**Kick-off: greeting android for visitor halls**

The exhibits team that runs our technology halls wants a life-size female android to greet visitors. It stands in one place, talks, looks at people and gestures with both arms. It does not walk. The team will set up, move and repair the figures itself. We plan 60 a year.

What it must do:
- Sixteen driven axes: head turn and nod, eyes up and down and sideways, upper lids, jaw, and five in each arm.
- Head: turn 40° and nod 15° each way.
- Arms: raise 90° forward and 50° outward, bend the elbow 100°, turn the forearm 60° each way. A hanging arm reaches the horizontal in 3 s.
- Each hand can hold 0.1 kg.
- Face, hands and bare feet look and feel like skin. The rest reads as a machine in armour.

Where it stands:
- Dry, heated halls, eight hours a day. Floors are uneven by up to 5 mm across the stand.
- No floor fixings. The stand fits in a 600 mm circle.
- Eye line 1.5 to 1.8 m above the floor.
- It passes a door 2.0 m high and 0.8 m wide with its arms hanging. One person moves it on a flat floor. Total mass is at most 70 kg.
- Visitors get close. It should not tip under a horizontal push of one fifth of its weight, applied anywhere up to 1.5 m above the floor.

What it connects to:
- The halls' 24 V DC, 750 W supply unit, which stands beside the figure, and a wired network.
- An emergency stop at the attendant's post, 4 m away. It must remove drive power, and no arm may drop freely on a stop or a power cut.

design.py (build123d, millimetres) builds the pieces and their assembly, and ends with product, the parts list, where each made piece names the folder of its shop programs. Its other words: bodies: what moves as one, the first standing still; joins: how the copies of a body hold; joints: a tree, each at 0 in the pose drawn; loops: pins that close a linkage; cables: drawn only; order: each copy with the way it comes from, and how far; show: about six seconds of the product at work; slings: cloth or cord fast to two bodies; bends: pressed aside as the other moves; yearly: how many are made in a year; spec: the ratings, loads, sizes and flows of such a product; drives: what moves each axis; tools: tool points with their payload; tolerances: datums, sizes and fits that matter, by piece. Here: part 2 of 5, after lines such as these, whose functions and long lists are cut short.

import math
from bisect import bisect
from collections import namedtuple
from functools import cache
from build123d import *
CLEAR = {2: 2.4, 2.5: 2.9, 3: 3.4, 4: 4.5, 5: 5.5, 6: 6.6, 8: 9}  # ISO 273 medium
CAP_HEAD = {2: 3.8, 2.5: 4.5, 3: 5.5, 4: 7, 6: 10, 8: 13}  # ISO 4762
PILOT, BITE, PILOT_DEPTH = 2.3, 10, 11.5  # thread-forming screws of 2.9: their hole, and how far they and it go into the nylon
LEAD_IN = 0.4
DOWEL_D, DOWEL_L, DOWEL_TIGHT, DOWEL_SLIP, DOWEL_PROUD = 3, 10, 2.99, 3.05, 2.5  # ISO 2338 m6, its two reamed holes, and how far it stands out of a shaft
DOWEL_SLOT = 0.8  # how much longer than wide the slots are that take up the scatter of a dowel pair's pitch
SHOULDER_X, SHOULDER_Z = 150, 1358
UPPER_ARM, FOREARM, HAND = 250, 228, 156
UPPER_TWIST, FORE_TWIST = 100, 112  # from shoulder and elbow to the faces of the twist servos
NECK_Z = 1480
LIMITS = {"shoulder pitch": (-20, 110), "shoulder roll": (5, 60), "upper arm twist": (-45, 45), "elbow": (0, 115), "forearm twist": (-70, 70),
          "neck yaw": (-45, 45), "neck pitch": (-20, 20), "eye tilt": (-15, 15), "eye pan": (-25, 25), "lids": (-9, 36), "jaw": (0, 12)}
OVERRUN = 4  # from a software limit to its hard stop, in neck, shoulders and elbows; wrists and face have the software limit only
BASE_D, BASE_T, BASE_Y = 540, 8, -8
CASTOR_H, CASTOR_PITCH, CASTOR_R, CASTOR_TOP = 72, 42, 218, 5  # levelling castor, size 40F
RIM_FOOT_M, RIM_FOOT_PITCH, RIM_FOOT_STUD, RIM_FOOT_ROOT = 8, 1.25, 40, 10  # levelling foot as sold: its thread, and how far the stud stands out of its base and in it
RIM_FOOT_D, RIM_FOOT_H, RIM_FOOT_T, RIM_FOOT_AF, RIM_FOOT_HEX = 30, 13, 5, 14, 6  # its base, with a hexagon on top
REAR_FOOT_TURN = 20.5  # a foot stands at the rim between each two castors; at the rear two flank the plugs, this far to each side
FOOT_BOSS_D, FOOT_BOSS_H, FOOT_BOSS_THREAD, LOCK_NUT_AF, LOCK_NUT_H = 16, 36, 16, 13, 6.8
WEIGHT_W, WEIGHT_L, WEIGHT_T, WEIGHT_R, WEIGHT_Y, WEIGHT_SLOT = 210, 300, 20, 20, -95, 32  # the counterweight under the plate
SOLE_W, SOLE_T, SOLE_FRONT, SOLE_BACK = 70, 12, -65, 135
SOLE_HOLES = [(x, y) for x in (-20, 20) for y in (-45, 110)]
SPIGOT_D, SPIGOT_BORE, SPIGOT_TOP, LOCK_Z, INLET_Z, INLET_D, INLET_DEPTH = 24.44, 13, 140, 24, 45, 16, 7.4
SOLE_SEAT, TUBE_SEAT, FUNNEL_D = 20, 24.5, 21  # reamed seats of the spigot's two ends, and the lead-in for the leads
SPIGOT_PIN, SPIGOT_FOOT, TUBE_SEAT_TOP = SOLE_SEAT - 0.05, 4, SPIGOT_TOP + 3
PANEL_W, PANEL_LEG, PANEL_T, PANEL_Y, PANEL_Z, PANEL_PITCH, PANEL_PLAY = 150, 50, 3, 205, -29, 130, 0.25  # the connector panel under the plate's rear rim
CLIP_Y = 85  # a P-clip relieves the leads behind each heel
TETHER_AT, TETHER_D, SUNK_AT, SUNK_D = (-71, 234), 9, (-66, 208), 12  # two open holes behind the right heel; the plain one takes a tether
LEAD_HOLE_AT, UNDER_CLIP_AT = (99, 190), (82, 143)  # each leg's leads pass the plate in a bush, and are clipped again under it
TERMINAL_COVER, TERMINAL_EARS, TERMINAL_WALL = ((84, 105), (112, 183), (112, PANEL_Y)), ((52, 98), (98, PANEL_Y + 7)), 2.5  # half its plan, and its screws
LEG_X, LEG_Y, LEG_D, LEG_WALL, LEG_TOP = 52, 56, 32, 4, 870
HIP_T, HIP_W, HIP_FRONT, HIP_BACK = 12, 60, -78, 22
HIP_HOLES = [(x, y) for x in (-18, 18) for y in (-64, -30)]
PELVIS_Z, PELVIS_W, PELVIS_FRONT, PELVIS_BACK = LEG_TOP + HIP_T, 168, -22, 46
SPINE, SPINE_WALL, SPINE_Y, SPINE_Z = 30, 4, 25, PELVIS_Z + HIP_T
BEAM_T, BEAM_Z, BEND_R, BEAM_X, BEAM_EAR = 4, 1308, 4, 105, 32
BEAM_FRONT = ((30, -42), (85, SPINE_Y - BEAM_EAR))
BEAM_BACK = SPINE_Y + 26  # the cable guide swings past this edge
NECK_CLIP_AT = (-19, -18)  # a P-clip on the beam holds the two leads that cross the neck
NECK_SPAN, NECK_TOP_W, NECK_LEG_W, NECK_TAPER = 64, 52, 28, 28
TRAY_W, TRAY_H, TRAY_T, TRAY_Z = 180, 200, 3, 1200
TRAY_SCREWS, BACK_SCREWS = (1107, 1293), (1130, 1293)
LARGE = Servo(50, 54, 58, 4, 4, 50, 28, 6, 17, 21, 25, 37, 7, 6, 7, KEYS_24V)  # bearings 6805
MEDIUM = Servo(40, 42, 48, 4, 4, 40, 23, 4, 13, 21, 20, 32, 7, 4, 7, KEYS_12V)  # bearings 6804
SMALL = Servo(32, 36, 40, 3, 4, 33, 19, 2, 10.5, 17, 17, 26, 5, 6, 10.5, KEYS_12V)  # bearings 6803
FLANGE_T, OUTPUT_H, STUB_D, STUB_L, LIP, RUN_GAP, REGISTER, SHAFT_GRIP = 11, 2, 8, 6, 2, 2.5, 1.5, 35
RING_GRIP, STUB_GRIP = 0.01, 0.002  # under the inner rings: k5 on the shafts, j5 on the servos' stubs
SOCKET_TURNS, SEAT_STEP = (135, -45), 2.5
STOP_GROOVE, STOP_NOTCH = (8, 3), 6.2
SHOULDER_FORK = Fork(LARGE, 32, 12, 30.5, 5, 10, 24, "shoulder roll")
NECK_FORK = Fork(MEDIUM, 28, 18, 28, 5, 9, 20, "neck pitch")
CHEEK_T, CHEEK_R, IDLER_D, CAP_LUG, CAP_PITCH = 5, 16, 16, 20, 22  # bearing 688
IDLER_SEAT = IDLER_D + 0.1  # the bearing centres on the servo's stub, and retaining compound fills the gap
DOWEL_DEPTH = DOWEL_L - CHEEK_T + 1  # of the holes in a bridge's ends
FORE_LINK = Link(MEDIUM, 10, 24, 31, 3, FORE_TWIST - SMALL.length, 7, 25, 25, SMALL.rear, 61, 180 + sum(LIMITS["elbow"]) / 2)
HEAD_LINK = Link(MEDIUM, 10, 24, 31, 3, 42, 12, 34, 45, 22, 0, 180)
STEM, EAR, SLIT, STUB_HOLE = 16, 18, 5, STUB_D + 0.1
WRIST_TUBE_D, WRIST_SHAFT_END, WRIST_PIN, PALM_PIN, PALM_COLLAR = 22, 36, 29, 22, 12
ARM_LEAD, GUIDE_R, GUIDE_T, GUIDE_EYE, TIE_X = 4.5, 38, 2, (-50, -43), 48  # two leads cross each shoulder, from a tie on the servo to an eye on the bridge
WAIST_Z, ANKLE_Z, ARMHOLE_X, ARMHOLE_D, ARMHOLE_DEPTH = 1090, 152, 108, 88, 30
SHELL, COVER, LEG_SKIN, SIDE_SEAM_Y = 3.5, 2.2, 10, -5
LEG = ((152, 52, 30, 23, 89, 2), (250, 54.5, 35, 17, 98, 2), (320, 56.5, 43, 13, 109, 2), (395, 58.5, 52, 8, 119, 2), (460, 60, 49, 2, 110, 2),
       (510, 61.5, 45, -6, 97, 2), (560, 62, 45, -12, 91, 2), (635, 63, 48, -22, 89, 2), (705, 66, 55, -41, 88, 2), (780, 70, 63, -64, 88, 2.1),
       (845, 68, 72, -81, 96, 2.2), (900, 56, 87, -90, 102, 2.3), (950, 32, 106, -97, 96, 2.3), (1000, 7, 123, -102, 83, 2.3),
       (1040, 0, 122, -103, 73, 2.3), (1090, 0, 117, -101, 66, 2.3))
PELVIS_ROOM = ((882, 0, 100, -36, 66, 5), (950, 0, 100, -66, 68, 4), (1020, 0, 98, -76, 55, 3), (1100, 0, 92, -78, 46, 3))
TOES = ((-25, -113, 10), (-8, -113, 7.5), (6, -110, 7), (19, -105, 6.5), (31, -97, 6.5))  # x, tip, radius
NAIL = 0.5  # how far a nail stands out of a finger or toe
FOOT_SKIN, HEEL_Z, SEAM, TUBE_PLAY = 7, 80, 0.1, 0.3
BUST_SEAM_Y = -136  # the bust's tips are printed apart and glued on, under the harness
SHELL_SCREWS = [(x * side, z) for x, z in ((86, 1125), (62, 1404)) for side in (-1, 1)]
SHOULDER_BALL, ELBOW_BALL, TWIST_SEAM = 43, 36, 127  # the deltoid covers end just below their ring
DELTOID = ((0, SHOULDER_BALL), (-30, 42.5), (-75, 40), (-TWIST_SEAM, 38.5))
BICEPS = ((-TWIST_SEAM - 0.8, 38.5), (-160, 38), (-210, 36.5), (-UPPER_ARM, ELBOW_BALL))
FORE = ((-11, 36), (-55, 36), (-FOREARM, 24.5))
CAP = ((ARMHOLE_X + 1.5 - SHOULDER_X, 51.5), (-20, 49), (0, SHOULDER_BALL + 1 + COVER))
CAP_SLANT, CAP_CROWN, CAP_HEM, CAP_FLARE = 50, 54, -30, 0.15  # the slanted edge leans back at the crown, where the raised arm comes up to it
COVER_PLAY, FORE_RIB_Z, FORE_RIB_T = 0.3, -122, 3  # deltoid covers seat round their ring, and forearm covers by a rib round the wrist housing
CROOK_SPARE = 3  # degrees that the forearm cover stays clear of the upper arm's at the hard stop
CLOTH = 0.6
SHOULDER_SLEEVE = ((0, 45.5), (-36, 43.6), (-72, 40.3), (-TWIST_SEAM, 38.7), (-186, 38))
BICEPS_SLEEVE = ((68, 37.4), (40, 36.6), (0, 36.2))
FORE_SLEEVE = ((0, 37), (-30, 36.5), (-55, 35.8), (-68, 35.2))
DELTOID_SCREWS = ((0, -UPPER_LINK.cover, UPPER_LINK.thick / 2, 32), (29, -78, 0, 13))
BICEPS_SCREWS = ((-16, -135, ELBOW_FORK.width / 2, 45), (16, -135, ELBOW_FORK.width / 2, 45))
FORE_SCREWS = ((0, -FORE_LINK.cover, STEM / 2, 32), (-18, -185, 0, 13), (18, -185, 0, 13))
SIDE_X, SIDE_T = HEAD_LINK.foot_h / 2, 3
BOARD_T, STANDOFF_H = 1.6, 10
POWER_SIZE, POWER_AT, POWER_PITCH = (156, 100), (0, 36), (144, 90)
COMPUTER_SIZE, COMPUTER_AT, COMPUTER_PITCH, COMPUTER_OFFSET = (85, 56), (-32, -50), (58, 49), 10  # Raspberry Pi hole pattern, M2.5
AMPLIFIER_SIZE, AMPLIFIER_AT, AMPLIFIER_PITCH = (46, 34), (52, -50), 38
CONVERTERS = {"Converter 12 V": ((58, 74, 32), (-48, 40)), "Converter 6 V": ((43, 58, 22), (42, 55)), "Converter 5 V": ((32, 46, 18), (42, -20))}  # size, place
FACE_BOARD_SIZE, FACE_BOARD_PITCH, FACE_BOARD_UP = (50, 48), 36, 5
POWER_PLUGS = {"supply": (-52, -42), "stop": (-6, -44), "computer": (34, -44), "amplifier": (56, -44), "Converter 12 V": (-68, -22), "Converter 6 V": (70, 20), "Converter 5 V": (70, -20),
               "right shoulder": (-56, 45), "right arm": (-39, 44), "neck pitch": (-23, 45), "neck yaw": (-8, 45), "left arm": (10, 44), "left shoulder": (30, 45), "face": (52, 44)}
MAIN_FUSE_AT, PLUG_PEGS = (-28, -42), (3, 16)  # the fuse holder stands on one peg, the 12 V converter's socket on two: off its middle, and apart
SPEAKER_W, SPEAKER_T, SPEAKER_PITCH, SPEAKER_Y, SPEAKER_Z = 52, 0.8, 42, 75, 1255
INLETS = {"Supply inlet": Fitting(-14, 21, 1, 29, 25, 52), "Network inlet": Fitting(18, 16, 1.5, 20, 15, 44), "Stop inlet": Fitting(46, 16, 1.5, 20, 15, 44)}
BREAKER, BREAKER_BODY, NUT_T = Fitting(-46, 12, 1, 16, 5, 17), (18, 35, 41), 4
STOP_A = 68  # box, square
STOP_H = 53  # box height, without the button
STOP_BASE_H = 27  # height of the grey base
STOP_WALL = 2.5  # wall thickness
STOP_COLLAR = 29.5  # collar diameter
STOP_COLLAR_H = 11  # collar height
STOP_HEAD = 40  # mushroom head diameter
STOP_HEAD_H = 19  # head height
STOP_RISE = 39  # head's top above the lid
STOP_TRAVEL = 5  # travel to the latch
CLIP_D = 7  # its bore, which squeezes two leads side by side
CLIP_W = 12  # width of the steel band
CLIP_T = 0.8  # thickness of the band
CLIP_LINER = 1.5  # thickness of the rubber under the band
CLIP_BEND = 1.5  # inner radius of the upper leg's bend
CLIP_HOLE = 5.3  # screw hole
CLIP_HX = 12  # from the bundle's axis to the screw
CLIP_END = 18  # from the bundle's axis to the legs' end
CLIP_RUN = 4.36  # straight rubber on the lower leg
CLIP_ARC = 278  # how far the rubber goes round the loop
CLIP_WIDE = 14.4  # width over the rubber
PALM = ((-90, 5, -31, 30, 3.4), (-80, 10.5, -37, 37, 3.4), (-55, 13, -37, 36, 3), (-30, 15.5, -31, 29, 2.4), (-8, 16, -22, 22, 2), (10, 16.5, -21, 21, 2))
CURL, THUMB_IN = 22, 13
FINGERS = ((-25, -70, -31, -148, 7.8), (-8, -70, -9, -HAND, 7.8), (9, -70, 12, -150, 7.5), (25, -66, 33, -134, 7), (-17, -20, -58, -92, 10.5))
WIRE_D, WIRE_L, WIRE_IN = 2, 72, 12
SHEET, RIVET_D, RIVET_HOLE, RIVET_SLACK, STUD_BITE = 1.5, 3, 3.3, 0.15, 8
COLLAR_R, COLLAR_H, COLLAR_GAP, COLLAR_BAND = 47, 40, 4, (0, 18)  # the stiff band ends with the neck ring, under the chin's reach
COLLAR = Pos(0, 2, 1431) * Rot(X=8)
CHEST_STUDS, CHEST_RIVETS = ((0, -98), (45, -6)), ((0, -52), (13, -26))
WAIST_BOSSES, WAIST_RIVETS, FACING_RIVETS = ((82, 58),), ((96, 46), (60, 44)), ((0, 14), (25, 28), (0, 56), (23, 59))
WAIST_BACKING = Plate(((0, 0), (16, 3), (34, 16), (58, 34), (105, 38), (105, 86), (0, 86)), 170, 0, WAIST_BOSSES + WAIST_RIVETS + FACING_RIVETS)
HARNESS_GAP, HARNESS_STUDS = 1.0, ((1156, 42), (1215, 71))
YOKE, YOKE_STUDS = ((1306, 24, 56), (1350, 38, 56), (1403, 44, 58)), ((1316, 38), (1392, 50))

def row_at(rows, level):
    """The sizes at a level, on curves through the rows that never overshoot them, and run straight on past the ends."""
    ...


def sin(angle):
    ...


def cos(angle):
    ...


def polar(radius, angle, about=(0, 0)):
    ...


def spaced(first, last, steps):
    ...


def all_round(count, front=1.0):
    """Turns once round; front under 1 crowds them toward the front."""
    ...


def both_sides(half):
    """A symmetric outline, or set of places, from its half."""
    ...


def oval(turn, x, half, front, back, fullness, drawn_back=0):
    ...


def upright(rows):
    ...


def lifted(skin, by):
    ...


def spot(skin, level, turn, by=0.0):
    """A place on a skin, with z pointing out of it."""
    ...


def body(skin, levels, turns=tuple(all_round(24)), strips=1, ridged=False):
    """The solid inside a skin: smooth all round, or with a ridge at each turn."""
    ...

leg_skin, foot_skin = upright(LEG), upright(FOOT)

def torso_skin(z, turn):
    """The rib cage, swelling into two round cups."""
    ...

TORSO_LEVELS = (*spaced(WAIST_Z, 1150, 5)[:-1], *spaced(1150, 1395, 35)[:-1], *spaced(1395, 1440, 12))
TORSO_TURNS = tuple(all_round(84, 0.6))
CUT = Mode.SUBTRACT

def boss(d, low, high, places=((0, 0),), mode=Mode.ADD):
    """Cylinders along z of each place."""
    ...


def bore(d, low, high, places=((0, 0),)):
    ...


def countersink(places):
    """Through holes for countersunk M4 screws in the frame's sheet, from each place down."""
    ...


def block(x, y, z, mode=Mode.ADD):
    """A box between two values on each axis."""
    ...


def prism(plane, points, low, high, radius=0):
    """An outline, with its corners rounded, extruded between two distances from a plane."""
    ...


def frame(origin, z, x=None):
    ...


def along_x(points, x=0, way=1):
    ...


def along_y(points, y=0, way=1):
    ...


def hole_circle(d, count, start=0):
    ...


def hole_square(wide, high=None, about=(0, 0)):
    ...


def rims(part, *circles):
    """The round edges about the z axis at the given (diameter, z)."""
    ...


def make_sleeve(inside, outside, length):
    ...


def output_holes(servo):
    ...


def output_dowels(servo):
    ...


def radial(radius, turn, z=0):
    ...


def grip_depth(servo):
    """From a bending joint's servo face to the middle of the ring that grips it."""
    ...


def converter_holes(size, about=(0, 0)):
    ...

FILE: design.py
def make_stop_lid():
    with BuildPart() as lid:
        with BuildSketch(Plane.XY.offset(STOP_BASE_H)):
            RectangleRounded(STOP_A, STOP_A, 5)
        extrude(amount=STOP_H - STOP_BASE_H)
        fillet(lid.edges().group_by(Axis.Z)[-1], 2)
        with BuildSketch(Plane.XY.offset(STOP_BASE_H)):
            RectangleRounded(STOP_A - 2 * STOP_WALL, STOP_A - 2 * STOP_WALL, 5 - STOP_WALL / 2)
        extrude(amount=STOP_H - STOP_BASE_H - STOP_WALL, mode=Mode.SUBTRACT)
        with Locations((0, 0, STOP_H)):
            Cylinder(11.1, 4 * STOP_WALL, mode=Mode.SUBTRACT)
            with GridLocations(STOP_A - 13, STOP_A - 13, 2, 2):  # sunk lid screws
                Cylinder(3, 3, mode=Mode.SUBTRACT)
    return lid.part


def make_stop_collar():
    with BuildPart() as collar:
        with Locations((0, 0, STOP_H)):
            Cylinder(STOP_COLLAR / 2, STOP_COLLAR_H, align=(Align.CENTER, Align.CENTER, Align.MIN))
        fillet(collar.edges().group_by(Axis.Z)[-1], 1.2)
        with Locations((0, 0, STOP_H - 10)):
            Cylinder(11, 10, align=(Align.CENTER, Align.CENTER, Align.MIN))
        with Locations((0, 0, STOP_H - 9)):  # fixing ring under the lid
            Cylinder(14.5, 9 - STOP_WALL, align=(Align.CENTER, Align.CENTER, Align.MIN))
        with Locations((0, 0, STOP_H + STOP_COLLAR_H)):
            Cylinder(9.15, 2 * STOP_TRAVEL + 2, mode=Mode.SUBTRACT)
    return collar.part


def make_stop_head():
    top = STOP_H + STOP_RISE
    with BuildPart() as head:
        with Locations((0, 0, top - STOP_HEAD_H / 2)):
            Cylinder(STOP_HEAD / 2, STOP_HEAD_H)
        fillet(head.edges().group_by(Axis.Z)[-1], 0.5 * STOP_HEAD_H)
        fillet(head.edges().group_by(Axis.Z)[0], 1.5)
        with Locations((0, 0, STOP_H + STOP_COLLAR_H - 0.8)):
            Cylinder(9, STOP_RISE - STOP_COLLAR_H - 2, align=(Align.CENTER, Align.CENTER, Align.MIN))
        with BuildSketch(Plane.XY.offset(top)):  # arrows that show the way to turn
            for a in (0, 120, 240):
                SlotArc(CenterArc((0, 0), 0.19 * STOP_HEAD, a, 60), 0.035 * STOP_HEAD)
                with Locations(Location((0.19 * STOP_HEAD * math.cos(math.radians(a)), 0.19 * STOP_HEAD * math.sin(math.radians(a)), 0), (0, 0, a + 30))):
                    RegularPolygon(0.07 * STOP_HEAD, 3)
        extrude(amount=-0.7, mode=Mode.SUBTRACT)
    return head.part


def make_inlet_socket(fitting):
    """z = 0 is the panel's outer face."""
    with BuildPart() as socket:
        boss(fitting.flange, 0, 3)
        boss(fitting.d, -14, 0)
        boss(fitting.plug_d - 3, 3, 12)
    return socket.part


def make_inlet_plug(fitting):
    with BuildPart() as plug:
        boss(fitting.plug_d, 3, 3 + fitting.plug_l)
        chamfer(plug.edges().sort_by(Axis.Z)[-1], fitting.plug_d / 4)
        bore(fitting.plug_d - 3, 3, 12)
    return plug.part


def make_panel_nut(fitting):
    with BuildPart() as nut:
        add(prism(Plane.XY, hole_circle(fitting.flange / cos(30), 6), 0, NUT_T))
        bore(fitting.d, 0, NUT_T)
    return nut.part


def make_breaker():
    """Its bush comes through the panel from behind."""
    with BuildPart() as breaker:
        with Locations((0, 0, -PANEL_T)):
            Box(*BREAKER_BODY, align=(Align.CENTER, Align.CENTER, Align.MAX))
        boss(BREAKER.d, -PANEL_T, 8)
        boss(BREAKER.plug_d, 8, 8 + BREAKER.plug_l)  # the toggle
    return breaker.part


def make_clip_band():
    r, b = CLIP_D / 2 + CLIP_LINER + CLIP_T / 2, CLIP_BEND + CLIP_T / 2  # to the middle of the band: the loop, the upper leg's bend
    zl, zu = r + CLIP_T / 2, 1.5 * CLIP_T + 0.2
    fall = math.asin((zl - zu - b) / (r + b))
    xb = (r + b) * math.cos(fall)
    deg = math.degrees(fall)
    with BuildPart() as band:
        with BuildLine(Plane.XZ) as path:
            Line((CLIP_END, CLIP_T / 2), (0, CLIP_T / 2))
            CenterArc((0, zl), r, -90, -270 - deg)
            CenterArc((xb, zu + b), b, 180 - deg, 90 + deg)
            Line((xb, zu), (CLIP_END, zu))
        with BuildSketch(Plane(origin=(CLIP_END, 0, CLIP_T / 2), x_dir=(0, 1, 0), z_dir=(-1, 0, 0))):
            Rectangle(CLIP_W, CLIP_T)
        sweep(path=path.line)
        with Locations((CLIP_HX, 0)):
            Cylinder(CLIP_HOLE / 2, 10, mode=Mode.SUBTRACT)
        fillet(band.edges().filter_by(Axis.Z).group_by(Axis.X)[-1], 0.4 * CLIP_W)  # the legs' rounded ends
    return band.part


def make_clip_liner():
    r = CLIP_D / 2 + CLIP_LINER  # the band's inside
    zl = r + CLIP_T
    with BuildPart() as liner:
        with BuildSketch(Plane.YZ) as channel:  # a channel that grips the band's edges
            with Locations((0, (CLIP_T + CLIP_LINER - 0.8) / 2)):
                Rectangle(CLIP_WIDE, CLIP_T + CLIP_LINER + 0.8)
            with Locations((0, CLIP_T / 2)):
                Rectangle(CLIP_W + 0.1, CLIP_T + 0.1, mode=Mode.SUBTRACT)
            with Locations((0, -0.5)):
                Rectangle(CLIP_W - 4, 1.2, mode=Mode.SUBTRACT)
        extrude(amount=CLIP_RUN)
        revolve(channel.sketch, axis=Axis((0, 0, zl), (0, 1, 0)), revolution_arc=CLIP_ARC)
        split(bisect_by=Plane.XY)  # the screw presses the lips flat on the face below
    return liner.part


def make_cable_bush():
    """Lines the inlet through leg tube and spigot, or the hole in the base plate, which squeezes it."""
    with BuildPart() as bush:
        boss(INLET_D + 3, 0, 1.5)
        boss(INLET_D + 0.4, -10, 0)
        bore(INLET_D - 4, -10, 1.5)
        chamfer(rims(bush, (INLET_D + 0.4, -10)), 1)
    return bush.part


# ======== Stand and frame

CASTORS = [Pos(0, BASE_Y) * Rot(Z=turn) * Pos(CASTOR_R, 0) for turn in range(45, 360, 90)]
CASTOR_SCREWS = [castor * Pos(hole) for castor in CASTORS for hole in hole_square(CASTOR_PITCH)]
RIM_FEET = [polar((BASE_D - RIM_FOOT_D) / 2, turn, (0, BASE_Y)) for turn in (0, 90 - REAR_FOOT_TURN, 90 + REAR_FOOT_TURN, 180, 270)]
SOLE_SCREWS = [(side * LEG_X + x, LEG_Y + y) for side in (1, -1) for x, y in SOLE_HOLES]
PANEL_SCREWS = hole_square(PANEL_PITCH, 0, (0, PANEL_Y - PANEL_LEG / 2))
LEAD_HOLES, TERMINAL_SCREWS = both_sides([LEAD_HOLE_AT]), both_sides(TERMINAL_EARS)
UNDER_CLIP_SCREWS, NECK_CLIP_SCREW = both_sides([(UNDER_CLIP_AT[0] - CLIP_HX, UNDER_CLIP_AT[1])]), (NECK_CLIP_AT[0] - CLIP_HX, NECK_CLIP_AT[1])


def make_base_plate():
    with BuildPart() as plate:
        boss(BASE_D, -BASE_T, 0, [(0, BASE_Y)])
        bore(6, -BASE_T, 0, CASTOR_SCREWS)
        with Locations(*(frame((x, y, -BASE_T), (0, 0, -1)) for x, y in SOLE_SCREWS)):
            CounterSinkHole(CLEAR[8] / 2, 9, counter_sink_angle=90)
        bore(5, -BASE_T, 0, PANEL_SCREWS + TERMINAL_SCREWS + UNDER_CLIP_SCREWS)
        bore(INLET_D, -BASE_T, 0, LEAD_HOLES)
        bore(TETHER_D, -BASE_T, 0, [TETHER_AT])
        with Locations(SUNK_AT):
            CounterSinkHole(CLEAR[5] / 2, SUNK_D / 2, counter_sink_angle=90)
    return plate.part


def make_foot_boss():
    """Hangs under the plate's rim. Above its thread the stud has room to be wound up for rolling."""
    with BuildPart() as foot_boss:
        boss(FOOT_BOSS_D, -FOOT_BOSS_H, 0)
        bore(RIM_FOOT_M, -FOOT_BOSS_H, 0)
        bore(CLEAR[RIM_FOOT_M], FOOT_BOSS_THREAD - FOOT_BOSS_H, 0)
        with Locations((0, 0, FOOT_BOSS_THREAD - FOOT_BOSS_H)):
            Cone(0, CLEAR[RIM_FOOT_M] / 2, 0.3 * CLEAR[RIM_FOOT_M], align=(Align.CENTER, Align.CENTER, Align.MAX), mode=CUT)
    return foot_boss.part


def make_counterweight():
    """Balances the figure, which stands behind the plate's centre. Two slots let the driver reach the soles' front screws."""
    x, y = SOLE_HOLES[0]
    with BuildPart() as weight:
        with BuildSketch():
            with Locations((0, WEIGHT_Y)):
                RectangleRounded(WEIGHT_W, WEIGHT_L, WEIGHT_R)
            with Locations(*both_sides([(LEG_X, LEG_Y + y)])):
                SlotCenterToCenter(2 * abs(x), WEIGHT_SLOT, mode=CUT)
        extrude(amount=-WEIGHT_T)
    return weight.part


def on_panel(fitting):
    return frame((fitting.x, PANEL_Y, PANEL_Z), (0, 1, 0), (1, 0, 0))


def make_connector_panel():
    across = (-PANEL_W / 2, PANEL_W / 2)
    with BuildPart() as panel:
        block(across, (PANEL_Y - PANEL_LEG, PANEL_Y), (-PANEL_T, 0))
        block(across, (PANEL_Y - PANEL_T, PANEL_Y), (-PANEL_LEG, 0))
        bore(CLEAR[5], -PANEL_T, 0, PANEL_SCREWS)
        for fitting in (*INLETS.values(), BREAKER):
            bore(fitting.d + PANEL_PLAY, -PANEL_T, 0, [on_panel(fitting)])
    return panel.part


def make_terminal_cover():
    """A tub under the plate, which the connector panel closes at the rear. It shuts in the leads from their bushes to the terminals."""
    floor, half = -PANEL_LEG - PANEL_PLAY, PANEL_W / 2 + 2 * PANEL_PLAY
    with BuildPart() as cover:
        with BuildSketch(), Locations(*((x, y + math.copysign(3, PANEL_Y - y)) for x, y in TERMINAL_SCREWS)):
            RectangleRounded(16, 20, 5)
        extrude(amount=-PANEL_T)
        add(prism(Plane.XY, both_sides(TERMINAL_COVER), floor - TERMINAL_WALL, 0, 6))
        plan = cover.faces().sort_by(Axis.Z)[0]
        fillet(plan.edges(), TERMINAL_WALL)
        extrude(Pos(Z=TERMINAL_WALL) * Face(plan.outer_wire().offset_2d(-TERMINAL_WALL)), -floor, dir=(0, 0, 1), mode=CUT)
        block((-half, half), (PANEL_Y - PANEL_T, PANEL_Y), (floor, 0), CUT)
        bore(CLEAR[5] + 2 * PANEL_PLAY, -PANEL_T, 0, TERMINAL_SCREWS)
    return cover.part


def make_sole_plate():
    with BuildPart() as plate:
        block((-SOLE_W / 2, SOLE_W / 2), (SOLE_FRONT, SOLE_BACK), (0, SOLE_T))
        fillet(plate.edges().filter_by(Axis.Z), 10)
        bore(SOLE_SEAT, 0, SOLE_T)  # H7
        bore(8, 0, SOLE_T, SOLE_HOLES)
        bore(5, 0, SOLE_T, [(CLIP_HX, CLIP_Y)])
    return plate.part


def make_spigot():
    with BuildPart() as spigot:
        boss(SPIGOT_D, SOLE_T, SPIGOT_TOP)
        boss(SPIGOT_PIN, SPIGOT_FOOT, SOLE_T)  # drawn down on its shoulder and welded from below, in the recess that it leaves
        bore(SPIGOT_BORE, 0, SPIGOT_TOP)
        chamfer(rims(spigot, (SPIGOT_D, SPIGOT_TOP), (SPIGOT_PIN, SPIGOT_FOOT)), 1)
        chamfer(rims(spigot, (SPIGOT_BORE, SPIGOT_TOP)), (FUNNEL_D - SPIGOT_BORE) / 2)
        bore(5, 0, LEG_D, along_y([(0, LOCK_Z)]))
        with Locations(*along_y([(0, INLET_Z)], SPIGOT_D / 2 - INLET_DEPTH)):
            bore(INLET_D, 0, LEG_D)
            Cone(0.05, INLET_D / 2, 0.3 * INLET_D, align=(Align.CENTER, Align.CENTER, Align.MAX), mode=CUT)
    return spigot.part


def make_leg_tube():
    with BuildPart() as tube:
        boss(LEG_D, SOLE_T, LEG_TOP)
        bore(LEG_D - 2 * LEG_WALL, SOLE_T, LEG_TOP)
        bore(TUBE_SEAT, SOLE_T, TUBE_SEAT_TOP)
        bore(CLEAR[5], 0, LEG_D, along_y([(0, LOCK_Z)]))
        bore(INLET_D, 0, LEG_D, along_y([(0, INLET_Z)]))
    return tube.part


def make_hip_flange(holes=True):
    with BuildPart() as flange:
        block((-HIP_W / 2, HIP_W / 2), (HIP_FRONT, HIP_BACK), (0, HIP_T))
        fillet(flange.edges().filter_by(Axis.Z), 14)
        if holes:
            bore(INLET_D, 0, HIP_T)
            bore(8, 0, HIP_T, HIP_HOLES)
    return flange.part


PELVIS_SCREWS = [(side * LEG_X + x, LEG_Y + y) for side in (1, -1) for x, y in HIP_HOLES]


def make_pelvis_plate():
    with BuildPart() as plate:
        block((-PELVIS_W / 2, PELVIS_W / 2), (PELVIS_FRONT, PELVIS_BACK), (0, HIP_T))
        fillet(plate.edges().filter_by(Axis.Z), 12)
        bore(CLEAR[8], 0, HIP_T, [*PELVIS_SCREWS, (0, SPINE_Y)])  # the last one vents the spine
    return plate.part


def make_spine():
    with BuildPart() as spine:
        with BuildSketch():
            RectangleRounded(SPINE, SPINE, SPINE_WALL + 1)
            RectangleRounded(SPINE - 2 * SPINE_WALL, SPINE - 2 * SPINE_WALL, 1, mode=CUT)
        extrude(amount=BEAM_Z - SPINE_Z)
        bore(4, 0, SPINE, along_y([(0, z - SPINE_Z) for z in TRAY_SCREWS], way=-1) + along_y([(0, z - SPINE_Z) for z in BACK_SCREWS]))
    return spine.part


def channel(plane, half, web, tips, length):
    """A bent U of the beam's sheet: its outside is half wide each way, its web's outer face and its tips at these heights."""
    inner = web + math.copysign(BEAM_T, tips - web)
    with BuildPart() as bent:
        with BuildSketch(plane) as section:
            Polygon(*both_sides([(half, web), (half, tips), (half - BEAM_T, tips), (half - BEAM_T, inner)]), align=None)
            fillet([v for v in section.vertices() if abs(v.Y - web) < 0.01], BEND_R + BEAM_T)
            fillet([v for v in section.vertices() if abs(v.Y - inner) < 0.01], BEND_R)
        extrude(amount=length, both=True)
    return bent.part


def housing_length(servo):
    return OUTPUT_H + 2 * servo.width + servo.spacer + LIP


def fork_face(servo):
    """From a twist servo's face to the fork that it turns."""
    return housing_length(servo) + BEAM_T + RUN_GAP


def middle(axis):
    return sum(LIMITS[axis]) / 2


def half_travel(axis):
    """From the middle of a range to either hard stop."""
    return LIMITS[axis][1] - middle(axis) + OVERRUN


def stop_arc(axis, radius, width, screw):
    """Half the arc of a slot whose ends the stop screw's head meets at the hard stops."""
    return half_travel(axis) - math.degrees((width - CAP_HEAD[screw]) / 2 / radius)


NECK_PLATE_Z = NECK_Z - NECK_FORK.reach - NECK_FORK.thick - RUN_GAP
EAR_HOLES = [(SPINE_Y + y, SHOULDER_Z - BEAM_Z + z) for y, z in hole_circle(LARGE.circle, LARGE.screws, 90 - middle("shoulder pitch"))]
NECK_HOLES, RING_HOLES = (hole_circle(MEDIUM.circle, MEDIUM.screws, start) for start in (90, 0))  # the first of each takes the stop screw


def make_shoulder_beam():
    axis = (SPINE_Y, SHOULDER_Z - BEAM_Z)
    with BuildPart() as beam:
        add(channel(Plane.XZ, BEAM_X, 0, axis[1], 100))
        add(prism(Plane.XY, both_sides([*BEAM_FRONT, (BEAM_X, SPINE_Y - BEAM_EAR), (BEAM_X, BEAM_BACK)]), 0, 100), mode=Mode.INTERSECT)
        for way in (1, -1):
            boss(2 * BEAM_EAR, BEAM_X - BEAM_T, BEAM_X, along_x([axis], way=way))
            bore(LARGE.output_d + 3, 0, BEAM_X, along_x([axis], way=way))
            bore(CLEAR[4], 0, BEAM_X, along_x(EAR_HOLES[:1], way=way))
            countersink(along_x(EAR_HOLES[1:], way * BEAM_X, way))
        bore(5, 0, BEAM_T, [NECK_CLIP_SCREW])
    return beam.part


def make_neck_post():
    high = NECK_PLATE_Z - BEAM_Z - 2 * BEAM_T
    with BuildPart() as post:
        add(prism(Plane.XY, both_sides([(NECK_LEG_W / 2, 0), (NECK_LEG_W / 2, high - NECK_TAPER), (NECK_TOP_W / 2 - 4, high)]), 0, BEAM_T))
    return post.part


def make_neck_plate():
    with BuildPart() as plate:
        with BuildSketch():
            RectangleRounded(NECK_TOP_W, NECK_SPAN, 4)
        extrude(amount=-BEAM_T)
        bore(MEDIUM.output_d + 3, -BEAM_T, 0)
        bore(CLEAR[4], -BEAM_T, 0, NECK_HOLES[:1])
        countersink(NECK_HOLES[1:])
    return plate.part


STANDOFFS = {"Power board": hole_square(*POWER_PITCH, POWER_AT), "Computer": hole_square(*COMPUTER_PITCH, (COMPUTER_AT[0] + COMPUTER_OFFSET, COMPUTER_AT[1])),
             "Amplifier": hole_square(AMPLIFIER_PITCH, 0, AMPLIFIER_AT)}


def make_tray():
    with BuildPart() as tray:
        with BuildSketch():
            RectangleRounded(TRAY_W, TRAY_H, 8)
            with Locations((0, POWER_AT[1]), (0, -TRAY_H / 2)), GridLocations(TRAY_W, 0, 2, 1):
                RectangleRounded(24, 76, 6, mode=CUT)  # for the converters' leads and the chest shell's bosses
        extrude(amount=-TRAY_T)
        bore(CLEAR[4], -TRAY_T, 0, [(0, z - TRAY_Z) for z in TRAY_SCREWS])
        bore(4.2, -TRAY_T, 0, sum(STANDOFFS.values(), []))
        bore(3, -TRAY_T, 0, [hole for size, at in CONVERTERS.values() for hole in converter_holes(size, at)])
    return tray.part


def make_power_board():
    with BuildPart() as board:
        with BuildSketch():
            Rectangle(*POWER_SIZE)
        extrude(amount=BOARD_T)
        bore(3.2, 0, BOARD_T, hole_square(*POWER_PITCH))
        bore(2.4, 0, BOARD_T, [MAIN_FUSE_AT])
        bore(3, 0, BOARD_T, [Pos(POWER_PLUGS["Converter 12 V"]) * Pos(PLUG_PEGS[0], way * PLUG_PEGS[1] / 2) for way in (1, -1)])
    return board.part

def make_face_board():
    with BuildPart() as board:
        with BuildSketch():
            Rectangle(*FACE_BOARD_SIZE)
        extrude(amount=BOARD_T)
        bore(3.2, 0, BOARD_T, hole_square(FACE_BOARD_PITCH, 0))
    return board.part


# ======== Twisting joints: servo, housing, two bearings with a spacer for each pair of rings, shaft. z = 0 is the servo's face.

def make_housing(servo):
    length = housing_length(servo)
    with BuildPart() as housing:
        boss(servo.flange_d, 0, length)
        bore(servo.seat, 0, length - LIP)  # H7
        bore(servo.seat - SEAT_STEP, 0, length)
        chamfer(rims(housing, (servo.seat, 0), (servo.flange_d, 0)), LEAD_IN)
        bore(CLEAR[servo.screw], 0, length, hole_circle(servo.circle, servo.screws))
    return housing.part


def spacer_diameters(servo):
    return servo.seat - 3, servo.seat - 0.15


def make_bearing_spacer(servo):
    return make_sleeve(*spacer_diameters(servo), servo.spacer)


def inner_spacer_sizes(servo):
    return servo.bore + 0.2, servo.bore + 3, servo.spacer


def shaft_sizes(servo):
    """The collar's diameter, and z of its shoulder and its end."""
    shoulder = housing_length(servo) - LIP + 0.2
    return (servo.output_d - 0.25, shoulder, WRIST_SHAFT_END) if servo is SMALL else (servo.output_d - 0.05, shoulder, fork_face(servo) + REGISTER)


def shaft_dowels(servo):
    """Where dowels stand out of the shaft, toward the servo's output and toward the bridge."""
    ends = [(OUTPUT_H, -1)] if servo is SMALL else [(OUTPUT_H, -1), (shaft_sizes(servo)[2], 1)]
    return [frame((x, y, z), (0, 0, way)) for z, way in ends for x, y in output_dowels(servo)]


def make_shaft(servo):
    collar, shoulder, end = shaft_sizes(servo)
    with BuildPart() as shaft:
        boss(servo.bore + RING_GRIP, OUTPUT_H, end)
        boss(collar, shoulder, end)
        chamfer(rims(shaft, (servo.bore + RING_GRIP, OUTPUT_H), (collar, end)), LEAD_IN)
        bore(CLEAR[3], 0, end, output_holes(servo))
        bore(DOWEL_TIGHT, DOWEL_PROUD - DOWEL_L - 1, 0, shaft_dowels(servo))
        if servo is SMALL:
            bore(3, -servo.output_d, servo.output_d, along_x([(0, WRIST_PIN)]))
    return shaft.part


def make_cover_ring():
    """Centres the deltoid covers; the cable passes its notch."""
    radius = DELTOID[-1][1] - COVER - COVER_PLAY
    with BuildPart() as ring:
        boss(2 * radius, 0, BEAM_T)
        bore(MEDIUM.output_d + 3, 0, BEAM_T)
        bore(CLEAR[4], 0, BEAM_T, RING_HOLES[:1])
        countersink([(x, y, BEAM_T) for x, y in RING_HOLES[1:]])
        with BuildSketch():
            SlotArc(CenterArc((0, 0), radius - 1, -30, 60, mode=Mode.PRIVATE), 16)
        extrude(amount=BEAM_T, mode=CUT)
    return ring.part


WRIST_TUBE = (housing_length(SMALL) + 2, FOREARM - FORE_TWIST - PALM_COLLAR)


def make_wrist_tube():
    with BuildPart() as tube:
        boss(WRIST_TUBE_D, *WRIST_TUBE)
        bore(SMALL.output_d, *WRIST_TUBE)
        bore(3.1, 0, WRIST_TUBE_D, along_x([(0, WRIST_PIN), (0, FOREARM - FORE_TWIST - PALM_PIN)]))
    return tube.part


# ======== Bending joints: a fork of bridge and two cheeks holds the servo's output and its rear stub; a link grips its case.

def fork_span(fork):
    return fork.servo.length + OUTPUT_H + 1


def cheek_screws(fork):
    return hole_square(0, fork.screw_pitch, (fork.reach + fork.screw_up, 0))


def cheek_dowels(fork, driven=False):
    return hole_square(0, fork.dowel_pitch, (fork.reach + fork.screw_up, 0)) + (output_dowels(fork.servo) if driven else [])


def shaft_screw_seat(servo):
    return OUTPUT_H + SHAFT_GRIP - fork_face(servo)


def make_fork_bridge(fork, twist):
    servo, half = fork.servo, fork_span(fork) / 2
    arc = stop_arc(twist, servo.circle / 2, STOP_GROOVE[0], 4)
    with BuildPart() as bridge:
        with BuildSketch() as outline:
            Rectangle(2 * half, fork.width)
            if fork is SHOULDER_FORK:  # a land for the shoulder cap
                Polygon(*both_sides([(half - 5, fork.width / 2), (CAP_PITCH / 2 + 5, CAP_LUG)]), align=None)
                fillet([v for v in outline.vertices() if abs(v.X) < half - 1], 6)
        extrude(amount=fork.thick)
        with BuildSketch():  # the stop screw's head runs in this groove
            SlotArc(CenterArc((0, 0), servo.circle / 2, 90 - arc, 2 * arc, mode=Mode.PRIVATE), STOP_GROOVE[0])
        extrude(amount=STOP_GROOVE[1], mode=CUT)
        bore(servo.output_d, 0, REGISTER)  # H7
        chamfer(rims(bridge, (servo.output_d, 0)), LEAD_IN)
        bore(CLEAR[3], 0, fork.thick, output_holes(servo))
        bore(6, shaft_screw_seat(servo), fork.thick, output_holes(servo))
        with BuildSketch(), Locations(*output_dowels(servo)):  # the register centres the shaft, so both its dowels lie in radial slots
            SlotCenterToCenter(DOWEL_SLOT, DOWEL_SLIP)
        extrude(amount=REGISTER + DOWEL_PROUD + 1, mode=CUT)
        hole, slot = ((y, fork.thick - fork.screw_up) for _, y in cheek_dowels(fork))
        for way in (1, -1):
            bore(4, half - 9, half, along_x([(y, fork.thick - fork.screw_up) for _, y in cheek_screws(fork)], way=way))
            bore(DOWEL_SLIP, half - DOWEL_DEPTH, half, along_x([hole], way=way))
            with BuildSketch(Plane.YZ.offset(way * half)), Locations(slot):  # it points at the round hole
                SlotCenterToCenter(DOWEL_SLOT, DOWEL_SLIP)
            extrude(amount=-way * DOWEL_DEPTH, mode=CUT)
        if fork is SHOULDER_FORK:
            bore(3, CAP_LUG - 7, CAP_LUG, along_y(hole_square(CAP_PITCH, 0, (0, fork.thick / 2))))
        else:
            bore(CLEAR[3], -fork.width, fork.width, along_y([(x, -z - UPPER_TWIST - fork_face(servo)) for x, z, *_ in BICEPS_SCREWS]))
    return bridge.part


def make_cheek(fork, driven):
    radius = fork.servo.rear * cos(45)
    arc = stop_arc(fork.axis, radius, STOP_NOTCH, 3)
    with BuildPart() as cheek:
        with BuildSketch():
            Circle(CHEEK_R)
            Rectangle(fork.reach + 11, fork.width, align=(Align.MIN, Align.CENTER))
            if not driven:  # the ends of this notch are the hard stops
                SlotArc(CenterArc((0, 0), radius, 180 - arc, 2 * arc, mode=Mode.PRIVATE), STOP_NOTCH, mode=CUT)
        extrude(amount=CHEEK_T)
        bore(CLEAR[4], 0, CHEEK_T, cheek_screws(fork))
        bore(DOWEL_TIGHT, 0, CHEEK_T, cheek_dowels(fork, driven))
        if driven:
            bore(CLEAR[3], 0, CHEEK_T, output_holes(fork.servo))
        else:
            bore(IDLER_SEAT, 0, CHEEK_T)
            chamfer(rims(cheek, (IDLER_SEAT, CHEEK_T)), LEAD_IN)
    return cheek.part


def ear_radius(link):
    """From the ring's axis to its clamp screw."""
    return link.ear - link.screw - 0.3


def clamp_screw(link):
    return frame((-EAR / 2, ear_radius(link), 0), (-1, 0, 0))


def servo_spacer_sizes(link):
    """The ring between a link and its servo's flange, on which the servo stops."""
    return link.servo.d + 0.2, link.servo.d + 6, grip_depth(link.servo) - FLANGE_T - link.thick / 2


def link_outline(link):
    heel = link.reach - link.foot_t
    with BuildSketch() as outline:
        Circle(link.ring)
        Rectangle(EAR, link.ear, align=(Align.CENTER, Align.MIN))
        Rectangle(link.reach, STEM if link.cover else link.foot_w, align=(Align.MIN, Align.CENTER))
        with Locations((heel, 0)):
            Rectangle(link.foot_t, link.foot_w, align=(Align.MIN, Align.CENTER))
        fillet([v for v in outline.vertices() if abs(math.hypot(v.X, v.Y) - link.ring) < 0.01 or abs(v.X - heel) + abs(abs(v.Y) - STEM / 2) < 0.01], 3.5)
    return outline.sketch.face()


def make_link(link):
    """A slit ring about z, a stem along x, and a foot for the next servo or the head's side plates."""
    heel = link.reach - link.foot_t
    with BuildPart() as part:
        extrude(link_outline(link), link.thick / 2, both=True)
        bore(link.servo.d, -link.thick, link.thick)  # H7
        chamfer(rims(part, (link.servo.d, link.thick / 2), (link.servo.d, -link.thick / 2)), LEAD_IN)
        block((-SLIT / 2, SLIT / 2), (0, link.ear), (-link.thick, link.thick), CUT)
        block((heel, link.reach), (-link.foot_w / 2, link.foot_w / 2), (-link.foot_h / 2, link.foot_h / 2))
        bore(link.screw, -EAR, 0, [clamp_screw(link)])
        bore(CLEAR[link.screw], -EAR / 2, 0, [clamp_screw(link)])
        bore(4, -1, link.ring - link.servo.d / 2 + 1, [radial(link.servo.d / 2, link.index)])
        if link.cover:
            bore(CLEAR[3], -STEM, STEM, along_y([(link.cover, 0)]) if link is FORE_LINK else [(link.cover, 0)])
            bore(CLEAR[3], heel, link.reach, along_x(hole_square(link.pitch)))
            with Locations(*along_x([(0, 0)], link.reach - STUB_L - 0.2)):
                bore(STUB_HOLE, 0, link.foot_t)
                Cone(0.05, STUB_HOLE / 2, 0.3 * STUB_D, align=(Align.CENTER, Align.CENTER, Align.MAX), mode=CUT)
        else:
            for way in (1, -1):
                bore(3, link.foot_h / 2 - 8, link.foot_h / 2, [frame((x, y, 0), (0, 0, way)) for x, y in hole_square(0, link.pitch, (heel + link.foot_t / 2, 0))])
    return part.part


CAP_SCREWS = hole_square(0, CAP_PITCH, (-SHOULDER_FORK.reach - SHOULDER_FORK.thick / 2, 0))


def make_cable_guide():
    """Lies on the shoulder bridge, under the cap, and carries the arm's leads clear over the beam's ear."""
    x, half, floor = CAP_SCREWS[0][0], ARM_LEAD + 1.6, GUIDE_R - ARM_LEAD / 2 - 0.2
    with BuildPart() as guide:
        block((x - 3.5, x + 4.5), (-CAP_PITCH / 2 - 5, CAP_PITCH / 2 + 5), (CAP_LUG, CAP_LUG + GUIDE_T))
        add(prism(Plane.XZ, [(x - 3.5, CAP_LUG), (x, CAP_LUG), (x, floor - 3), (x - 6, floor), (GUIDE_EYE[0], floor), (GUIDE_EYE[0], floor - GUIDE_T), (x - 3.5, floor - GUIDE_T)], -half, half))
        block(GUIDE_EYE, (-half, half), (floor, GUIDE_R + 4))
        with BuildSketch(Plane.YZ.offset(GUIDE_EYE[0])), Locations((0, GUIDE_R + 0.1)):
            SlotOverall(2 * ARM_LEAD + 0.3, ARM_LEAD + 0.3)
            Rectangle(ARM_LEAD - 1, ARM_LEAD, align=(Align.CENTER, Align.MIN))  # the leads are pressed in from above
        extrude(amount=GUIDE_EYE[1] - GUIDE_EYE[0], mode=CUT)
        bore(CLEAR[3], CAP_LUG, CAP_LUG + GUIDE_T, CAP_SCREWS)
    return guide.part


# ======== Legs and feet

def mirrored(piece):
    with BuildPart() as other:
        add(piece)
        mirror(about=Plane.YZ, mode=Mode.REPLACE)
    return other.part


def leg_post():
    """What the foam is moulded on: the tube and its flange, with their holes plugged."""
    with BuildPart() as post:
        with Locations((LEG_X, LEG_Y, LEG_TOP)):
            add(make_hip_flange(holes=False))
        boss(LEG_D, SOLE_T, LEG_TOP, [(LEG_X, LEG_Y)])
    return post.part


@cache
def leg_body(depth):
    """Leg and hips, not yet cut at the middle, down to a depth under the skin."""
    rows = tuple((z, x, half - depth, front + depth, back - depth, fullness) for z, x, half, front, back, fullness in LEG)
    return body(upright(rows), spaced(ANKLE_Z, WAIST_Z, 23), all_round(18 if depth else 30), strips=3)


@cache
def pelvis_room():
    return body(upright(PELVIS_ROOM), spaced(PELVIS_Z, WAIST_Z, 4))


@cache
def make_left_leg_padding():
    with BuildPart() as padding:
        add(leg_body(LEG_SKIN))
        split(bisect_by=Plane.YZ.offset(SEAM))
        add(pelvis_room(), mode=CUT)
        add(leg_post(), mode=CUT)
    return padding.part


@cache
def make_left_leg_skin():
    with BuildPart() as skin:
        add(leg_body(0))
        add(leg_body(LEG_SKIN), mode=CUT)
        split(bisect_by=Plane.YZ.offset(SEAM))
    return skin.part


def digit(line, radius, tip, length):
    """A finger or toe about line(distance from its root), tapering from one radius to the other and closed round."""
    rings = [(d, radius + (tip - radius) * d / (length - tip)) for d in spaced(0, length - tip, 8)]
    rings += [(length - tip + tip * sin(a), tip * cos(a)) for a in (30, 55, 78)]
    return Solid.make_loft([Wire.make_circle(r, Plane(line(d), x_dir=(way := line(d + 1) - line(d)).cross(Vector(1, 0, 0)), z_dir=way)) for d, r in rings])


def nailed(line, radius, tip, length, back):
    """A digit with its nail on the side that faces this way."""
    centre, way = line(length - 1.25 * tip), (line(length) - line(length - 2 * tip)).normalized()
    with BuildPart() as part:
        with BuildSketch(Plane(centre, x_dir=way, z_dir=way.cross(Vector(back)).cross(way))):
            RectangleRounded(1.45 * tip, 1.25 * tip, 0.5 * tip)
        extrude(amount=2 * tip)
        add(digit(line, radius + NAIL, tip + NAIL, length + NAIL), mode=Mode.INTERSECT)
        add(digit(line, radius, tip, length))
    return part.part


@cache
def foot_form():
    with BuildPart() as foot:
        add(body(foot_skin, (12, 15, 19, *spaced(24, ANKLE_Z, 14))))
        for x, tip, radius in TOES:
            root, end = Vector(0.8 * x, -62, 27), Vector(x, tip, SOLE_T + radius)
            add(nailed(lambda d: root + (end - root).normalized() * d, radius * 0.8, radius * 0.9, (end - root).length, (0, 0, 1)))
    return foot.part


@cache
def foot_insert():
    with BuildPart() as core:
        add(body(lifted(foot_skin, -FOOT_SKIN), spaced(30, ANKLE_Z - 8, 10)))
        boss(LEG_D + 6, HEEL_Z, ANKLE_Z)
    return core.part


def make_foot_core():
    with BuildPart() as hollow:
        add(body(lifted(foot_skin, -FOOT_SKIN - 3.5), spaced(38, 116, 6), all_round(12)))
        bore(LEG_D + 7, 0, ANKLE_Z)
        split(bisect_by=Plane.XZ.offset(8))
    with BuildPart() as core:
        add(foot_insert())
        add(hollow.part, mode=CUT)
        bore(LEG_D + TUBE_PLAY, 0, ANKLE_Z)
        bore(10, 0, LEG_D / 2 + 5, along_y([(0, 60)], way=-1))  # the powder leaves here
    return core.part


@cache
def make_left_foot():
    with BuildPart() as foot:
        add(foot_form())
        add(foot_insert(), mode=CUT)
        bore(LEG_D + TUBE_PLAY, 0, ANKLE_Z)
    return foot.part


# ======== Torso

CHEST = frame((0, -60, 1417), (0, -cos(26), sin(26)), (1, 0, 0))
WAIST = frame((0, -108, 1052), (0, -1, 0), (1, 0, 0))
HIP = frame((0, -105, 1008), (0, -cos(4), -sin(4)), (1, 0, 0))
SPEAKER = frame((0, SPEAKER_Y, SPEAKER_Z), (0, 1, 0), (1, 0, 0))
COLLAR_STUDS, CLASP_STUD = ((-168, 9), (168, 9)), (0, 14)
COLLAR_HOLES = (CLASP_STUD, *COLLAR_STUDS)
MICROPHONE_HOLE = (1392, 27)


def either_side(spots):
    return [(level, turn * side) for level, turn in spots for side in (1, -1)]


def stud_seats():
    """Where the costume bears on bosses of the chest shell."""
    return [*(CHEST * Pos(at) for at in both_sides(CHEST_STUDS)), *(WAIST * on_plate(WAIST_BACKING, at, -0.05) for at in both_sides(WAIST_BOSSES)),
            *(spot(torso_skin, *at, HARNESS_GAP - 0.3) for at in either_side(HARNESS_STUDS + YOKE_STUDS))]


@cache
def torso_shell():
    flank = [(ARMHOLE_X + 30, 1000), (ARMHOLE_X, 1303), (ARMHOLE_X, 1500), (200, 1500), (200, 1000)]  # the arm swings past this face
    with BuildPart() as room:
        add(body(lifted(torso_skin, -SHELL), (WAIST_Z - 8, *TORSO_LEVELS[1:]), TORSO_TURNS))
        for way in (1, -1):
            add(prism(Plane.XZ, [(way * (x - 2.5), z) for x, z in flank], -150, 60), mode=CUT)
        bore(11, -150, 150, along_y(SHELL_SCREWS[2:]))
        bore(11, SIDE_SEAM_Y - 14, 150, along_y(SHELL_SCREWS[:2]))
        for x, z in SHELL_SCREWS[:2]:
            block((x, 1.5 * x), (SIDE_SEAM_Y - 14, SIDE_SEAM_Y), (z - 3, z + 3), CUT)
        bore(18, SPINE_Y + SPINE / 2, 150, along_y([(0, z) for z in BACK_SCREWS]))
        bore(8, 0, 50, [SPEAKER * Pos(at) for at in hole_square(SPEAKER_PITCH)])
        split(bisect_by=Plane(COLLAR).offset(-5), keep=Keep.BOTTOM)
    with BuildPart() as shell:
        add(body(torso_skin, TORSO_LEVELS, TORSO_TURNS))
        for way in (1, -1):
            add(prism(Plane.XZ, [(way * x, z) for x, z in flank], -150, 56), mode=CUT)
        split(bisect_by=Plane(COLLAR).offset(-0.2), keep=Keep.BOTTOM)
        add(room.part, mode=CUT)
        boss(2 * COLLAR_R - 0.1, -0.2, 18, [COLLAR])
        bore(2 * COLLAR_R - 7, -5.5, 18, [COLLAR])
        boss(7, -STUD_BITE - 2, -2, [COLLAR * on_collar(*at, 0) for at in COLLAR_HOLES])
        for way in (1, -1):  # through the flanks only, short of the upper screw wells
            bore(ARMHOLE_D, ARMHOLE_X - ARMHOLE_DEPTH, 200, along_x([(SPINE_Y, SHOULDER_Z)], way=way))
    return shell.part


def make_chest_shell():
    with BuildPart() as shell:
        add(torso_shell())
        split(bisect_by=Plane.XZ.offset(-SIDE_SEAM_Y))
        split(bisect_by=Plane.XZ.offset(-BUST_SEAM_Y), keep=Keep.BOTTOM)
        boss(7, -12, 0, stud_seats())
        bore(PILOT, -13, 3, stud_seats())
        bore(PILOT, -PILOT_DEPTH, 0, along_y(SHELL_SCREWS, SIDE_SEAM_Y))
        bore(PILOT, -STUD_BITE - 3, 1, [COLLAR * on_collar(*CLASP_STUD, 0)])
        bore(6, -8, 4, [spot(torso_skin, *MICROPHONE_HOLE)])
    return shell.part


def make_bust_cap():
    with BuildPart() as cap:
        add(torso_shell())
        block((0, SHOULDER_X), (2 * BUST_SEAM_Y, BUST_SEAM_Y), (WAIST_Z, SHOULDER_Z), Mode.INTERSECT)
    return cap.part


def make_back_shell():
    with BuildPart() as shell:
        add(torso_shell())
        split(bisect_by=Plane.XZ.offset(-SIDE_SEAM_Y), keep=Keep.BOTTOM)
        for d, head, floor, places in ((3, 6.5, 3, along_y(SHELL_SCREWS, SIDE_SEAM_Y)), (4, 9, 6, along_y([(0, z) for z in BACK_SCREWS], SPINE_Y + SPINE / 2))):
            bore(CLEAR[d], 0, floor, places)
            bore(head, floor, 100, places)
        bore(PILOT, 0, 9.3, [SPEAKER * Pos(at) for at in hole_square(SPEAKER_PITCH)])
        with Locations(SPEAKER * Pos(Z=20)), GridLocations(18, 7, 2, 5):
            Box(13, 4, 38, mode=CUT)  # sound and warm air leave here
        bore(6, 45, 100, along_y([(x, 1112) for x in range(20, 61, 10)]))  # air inlet
        bore(PILOT, -STUD_BITE - 3, 1, [COLLAR * on_collar(*at, 0) for at in COLLAR_STUDS])
    return shell.part


# ======== Arm covers, in front and back halves

def limb(rows, wall, ball=0):
    """A round limb through (z, radius), or the room inside it; ball is 1 or -1 for a ball at its upper or lower end."""
    points = [(r - wall, z) for z, r in rows]
    (top_r, top), (low_r, low) = points[0], points[-1]
    with BuildPart() as solid:
        with BuildSketch(Plane.XZ.rotated((0, 0, 30))):
            with BuildLine():
                if ball:
                    Spline(*points, tangents=((0, -1), (0, -1)))
                else:
                    FilletPolyline(*points, radius=500)
                if ball > 0:
                    RadiusArc((0, top + top_r), points[0], top_r)
                    Polyline(points[-1], (0, low), (0, top + top_r))
                elif ball < 0:
                    RadiusArc(points[-1], (0, low - low_r), low_r)
                    Polyline((0, low - low_r), (0, top), points[0])
                else:
                    Polyline(points[-1], (0, low), (0, top), points[0])
            make_face()
        revolve(axis=Axis.Z)
    return solid.part


def cover_half(rows, ball, screws, back):
    way = 1 if back else -1
    with BuildPart() as room:
        add(limb(rows, COVER, ball))
        if rows is FORE:
            rib = (FORE_RIB_Z - FORE_RIB_T, FORE_RIB_Z)
            bore(2 * ELBOW_BALL, *rib)
            boss(SMALL.flange_d + 2 * COVER_PLAY, *rib)
        for x, z, gap, _ in screws:
            bore(9, gap, 60, along_y([(x, z)], way=way))
    with BuildPart() as cover:
        add(limb(rows, 0, ball))
        add(room.part, mode=CUT)
        split(bisect_by=Plane.XZ, keep=Keep.BOTTOM if back else Keep.TOP)
        for x, z, gap, length in screws:
            bore(CLEAR[3] if back else PILOT, 0, gap + PILOT_DEPTH, along_y([(x, z)], way=way))
            if back:
                bore(6.2, length - BITE - gap, 60, along_y([(x, z)]))
    return cover.part


@cache
def make_deltoid_cover(back):
    """Of the left arm. The fork swings through the opening, under the shoulder cap."""
    low, high = (180 - middle("shoulder roll") + way * half_travel("shoulder roll") for way in (1, -1))
    under, over = polar(CHEEK_R + 1, low + 90), polar(3 * CAP_LUG, high - 90)
    with BuildPart() as cover:
        add(cover_half(DELTOID, 1, DELTOID_SCREWS, back))
        opening = [polar(12, low, under), polar(70, low, under), polar(90, (low + high) / 2), polar(70, high, over), polar(12, high, polar(CHEEK_R + 1, high - 90))]
        add(prism(Plane.XZ, opening, -50, 50, 3), mode=CUT)
        block((0, 23), (-12, 12), (30, 50), CUT)  # for the leads, when the arm is raised
    return cover.part


def make_biceps_cover(back):
    elbow = (0, -UPPER_ARM)
    with BuildPart() as cover:
        add(cover_half(BICEPS, -1, BICEPS_SCREWS, back))
        reach = 270 - LIMITS["elbow"][1] - OVERRUN
        slot = [polar(STEM / 2 + 1, reach - 90, elbow), polar(60, reach, polar(STEM / 2 + 1, reach - 90, elbow)), polar(90, 225, elbow), (19, -UPPER_ARM - 60), (19, -UPPER_ARM)]
        add(prism(Plane.YZ, slot, -FORE_LINK.thick / 2 - 1, FORE_LINK.thick / 2 + 1), mode=CUT)  # for link and cable
    return cover.part


def make_forearm_cover(back):
    with BuildPart() as cover:
        add(cover_half(FORE, 0, FORE_SCREWS, back))
        Sphere(ELBOW_BALL + 0.6, rotation=(0, 0, 30), mode=CUT)
        if not back:  # the crook, into which the upper arm folds
            bore(2 * ELBOW_BALL + 2, 0, 100, [Rot(X=LIMITS["elbow"][1] + OVERRUN + CROOK_SPARE)])
            bore(6.5, 0, 40, along_y([(0, PALM_PIN - FOREARM)], way=-1))  # for the hand's screw, under the lace
    return cover.part


def cap_solid(wall, rim=CAP[0][0]):
    points = [(x, r - wall) for x, r in ((rim, CAP[0][1] + CAP_FLARE * (CAP[0][0] - rim)), *CAP[1:])]
    with BuildPart() as solid:
        with BuildSketch(Plane.XZ.rotated((180, 0, 0))):
            with BuildLine():
                Spline(*points, tangents=((1, -CAP_FLARE), (1, 0)))
                RadiusArc(points[-1], (points[-1][1], 0), points[-1][1])
                Polyline((points[-1][1], 0), (points[0][0], 0), points[0])
            make_face()
        revolve(axis=Axis.X)
    return solid.part


def make_shoulder_cap():
    with BuildPart() as room:
        add(cap_solid(COVER))
        bore(9, CAP_LUG + GUIDE_T, 60, CAP_SCREWS)
    with BuildPart() as cap:
        add(cap_solid(0))
        add(room.part, mode=CUT)
        add(prism(Plane.XZ, [(-90, CAP_HEM), polar(CAP_HEM / sin(CAP_SLANT), CAP_SLANT), polar(120, CAP_CROWN), (-90, 90)], -60, 60, 8), mode=Mode.INTERSECT)
        bore(CLEAR[3], 0, 60, CAP_SCREWS)
        bore(6.4, CAP_LUG + GUIDE_T + 3, 60, CAP_SCREWS)
    return cap.part



def make_shoulder_sleeve(pose):
    """Its hem is turned in and taped to the torso's flank, and its end is sewn to the elbow sleeve. Between torso and forearm the cloth slides on cap and covers."""
    arm, flank = Rot(X=-pose["shoulder pitch"]) * Rot(Y=-pose["shoulder roll"]), ARMHOLE_X - SHOULDER_X
    with BuildPart() as sleeve:
        for lift, mode in ((CLOTH, Mode.ADD), (0, CUT)):
            add(cap_solid(-lift, flank + CLOTH - lift), mode=mode)
            add(arm * Rot(Z=150) * limb(SHOULDER_SLEEVE, -lift, 1), mode=mode)  # seam under the arm
        bore(ARMHOLE_D, -10, CLOTH + 1, along_x([(0, 0)], flank))
    return sleeve.part


def make_elbow_sleeve(pose):
    with BuildPart() as sleeve:
        for lift, mode in ((CLOTH, Mode.ADD), (0, CUT)):
            add(limb(BICEPS_SLEEVE, -lift, -1), mode=mode)
            add(Rot(X=-pose["elbow"]) * limb(FORE_SLEEVE, -lift, 1), mode=mode)
    return sleeve.part


# ======== Hands: the left one hangs from its wrist at z = 0, palm to -x, thumb to -y

def curl(y, z):
    """x of the relaxed hand's middle surface."""
    return -CURL * (max(-z - 66, 0) / (HAND - 66)) ** 2 - THUMB_IN * (max(-y - 34, 0) / 26) ** 2


def finger_line(finger):
    y0, z0, y1, z1, _ = finger
    length = math.hypot(y1 - y0, z1 - z0)
    return lambda d: Vector(curl(y := y0 + (y1 - y0) * d / length, z := z0 + (z1 - z0) * d / length), y, z), length


def wire_places(side=1):
    places = []
    for finger in FINGERS:
        line, _ = finger_line(finger)
        way = (line(WIRE_L - 20) - line(0)).normalized()
        root = line(0) - way * (WIRE_IN if finger is not FINGERS[-1] else 4)
        places.append(frame((side * root.X, root.Y, root.Z), (side * way.X, way.Y, way.Z)))
    return places


@cache
def hand_form():
    with BuildPart() as hand:
        add(body(lambda z, turn: (*oval(turn, curl(0, z), *row_at(PALM, z)), z), (-90, -88, -85, *spaced(-80, 10, 10))))
        for finger in FINGERS:
            line, length = finger_line(finger)
            add(nailed(line, finger[-1], 0.72 * finger[-1], length, (1, 0, 0)))
    return hand.part


def palm_blank():
    with BuildPart() as palm:
        add(prism(Plane.YZ, both_sides([(28, -68), (28, -50), (20, -24), (9, -2)]), -5, 5, 3))
        boss(WRIST_TUBE_D, -8, PALM_COLLAR)
        boss(SMALL.output_d - 0.3, PALM_COLLAR, PALM_PIN + 10)
        chamfer(rims(palm, (SMALL.output_d - 0.3, PALM_PIN + 10)), 1)
    return palm.part


@cache
def make_left_palm():
    with BuildPart() as palm:
        add(palm_blank())
        bore(WIRE_D + 0.1, 0, WIRE_L, wire_places())
        bore(PILOT, -4, WRIST_TUBE_D, along_y([(0, PALM_PIN)], way=-1))
    return palm.part


def make_finger_wire():
    with BuildPart() as wire:
        boss(WIRE_D, 0, WIRE_L)
    return wire.part


def hand_insert():
    with BuildPart() as armature:
        add(palm_blank())
        boss(WIRE_D, 0, WIRE_L, wire_places())
    return armature.part


@cache
def make_left_hand():
    with BuildPart() as hand:
        add(hand_form())
        add(hand_insert(), mode=CUT)
    return hand.part


# ======== Head frame and face drives, about the neck's pitch axis; eye pieces about the eyes' axis

OUTER_X = SIDE_X + SIDE_T
LINK_SCREWS = hole_square(HEAD_LINK.pitch, 0, (0, HEAD_LINK.reach - HEAD_LINK.foot_t / 2))


def crank_seat(crank):
    """A servo on the outer face of a side plate, its long end up."""
    return frame((crank.side * OUTER_X, *crank.at), (crank.side, 0, 0), (0, 0, -1))
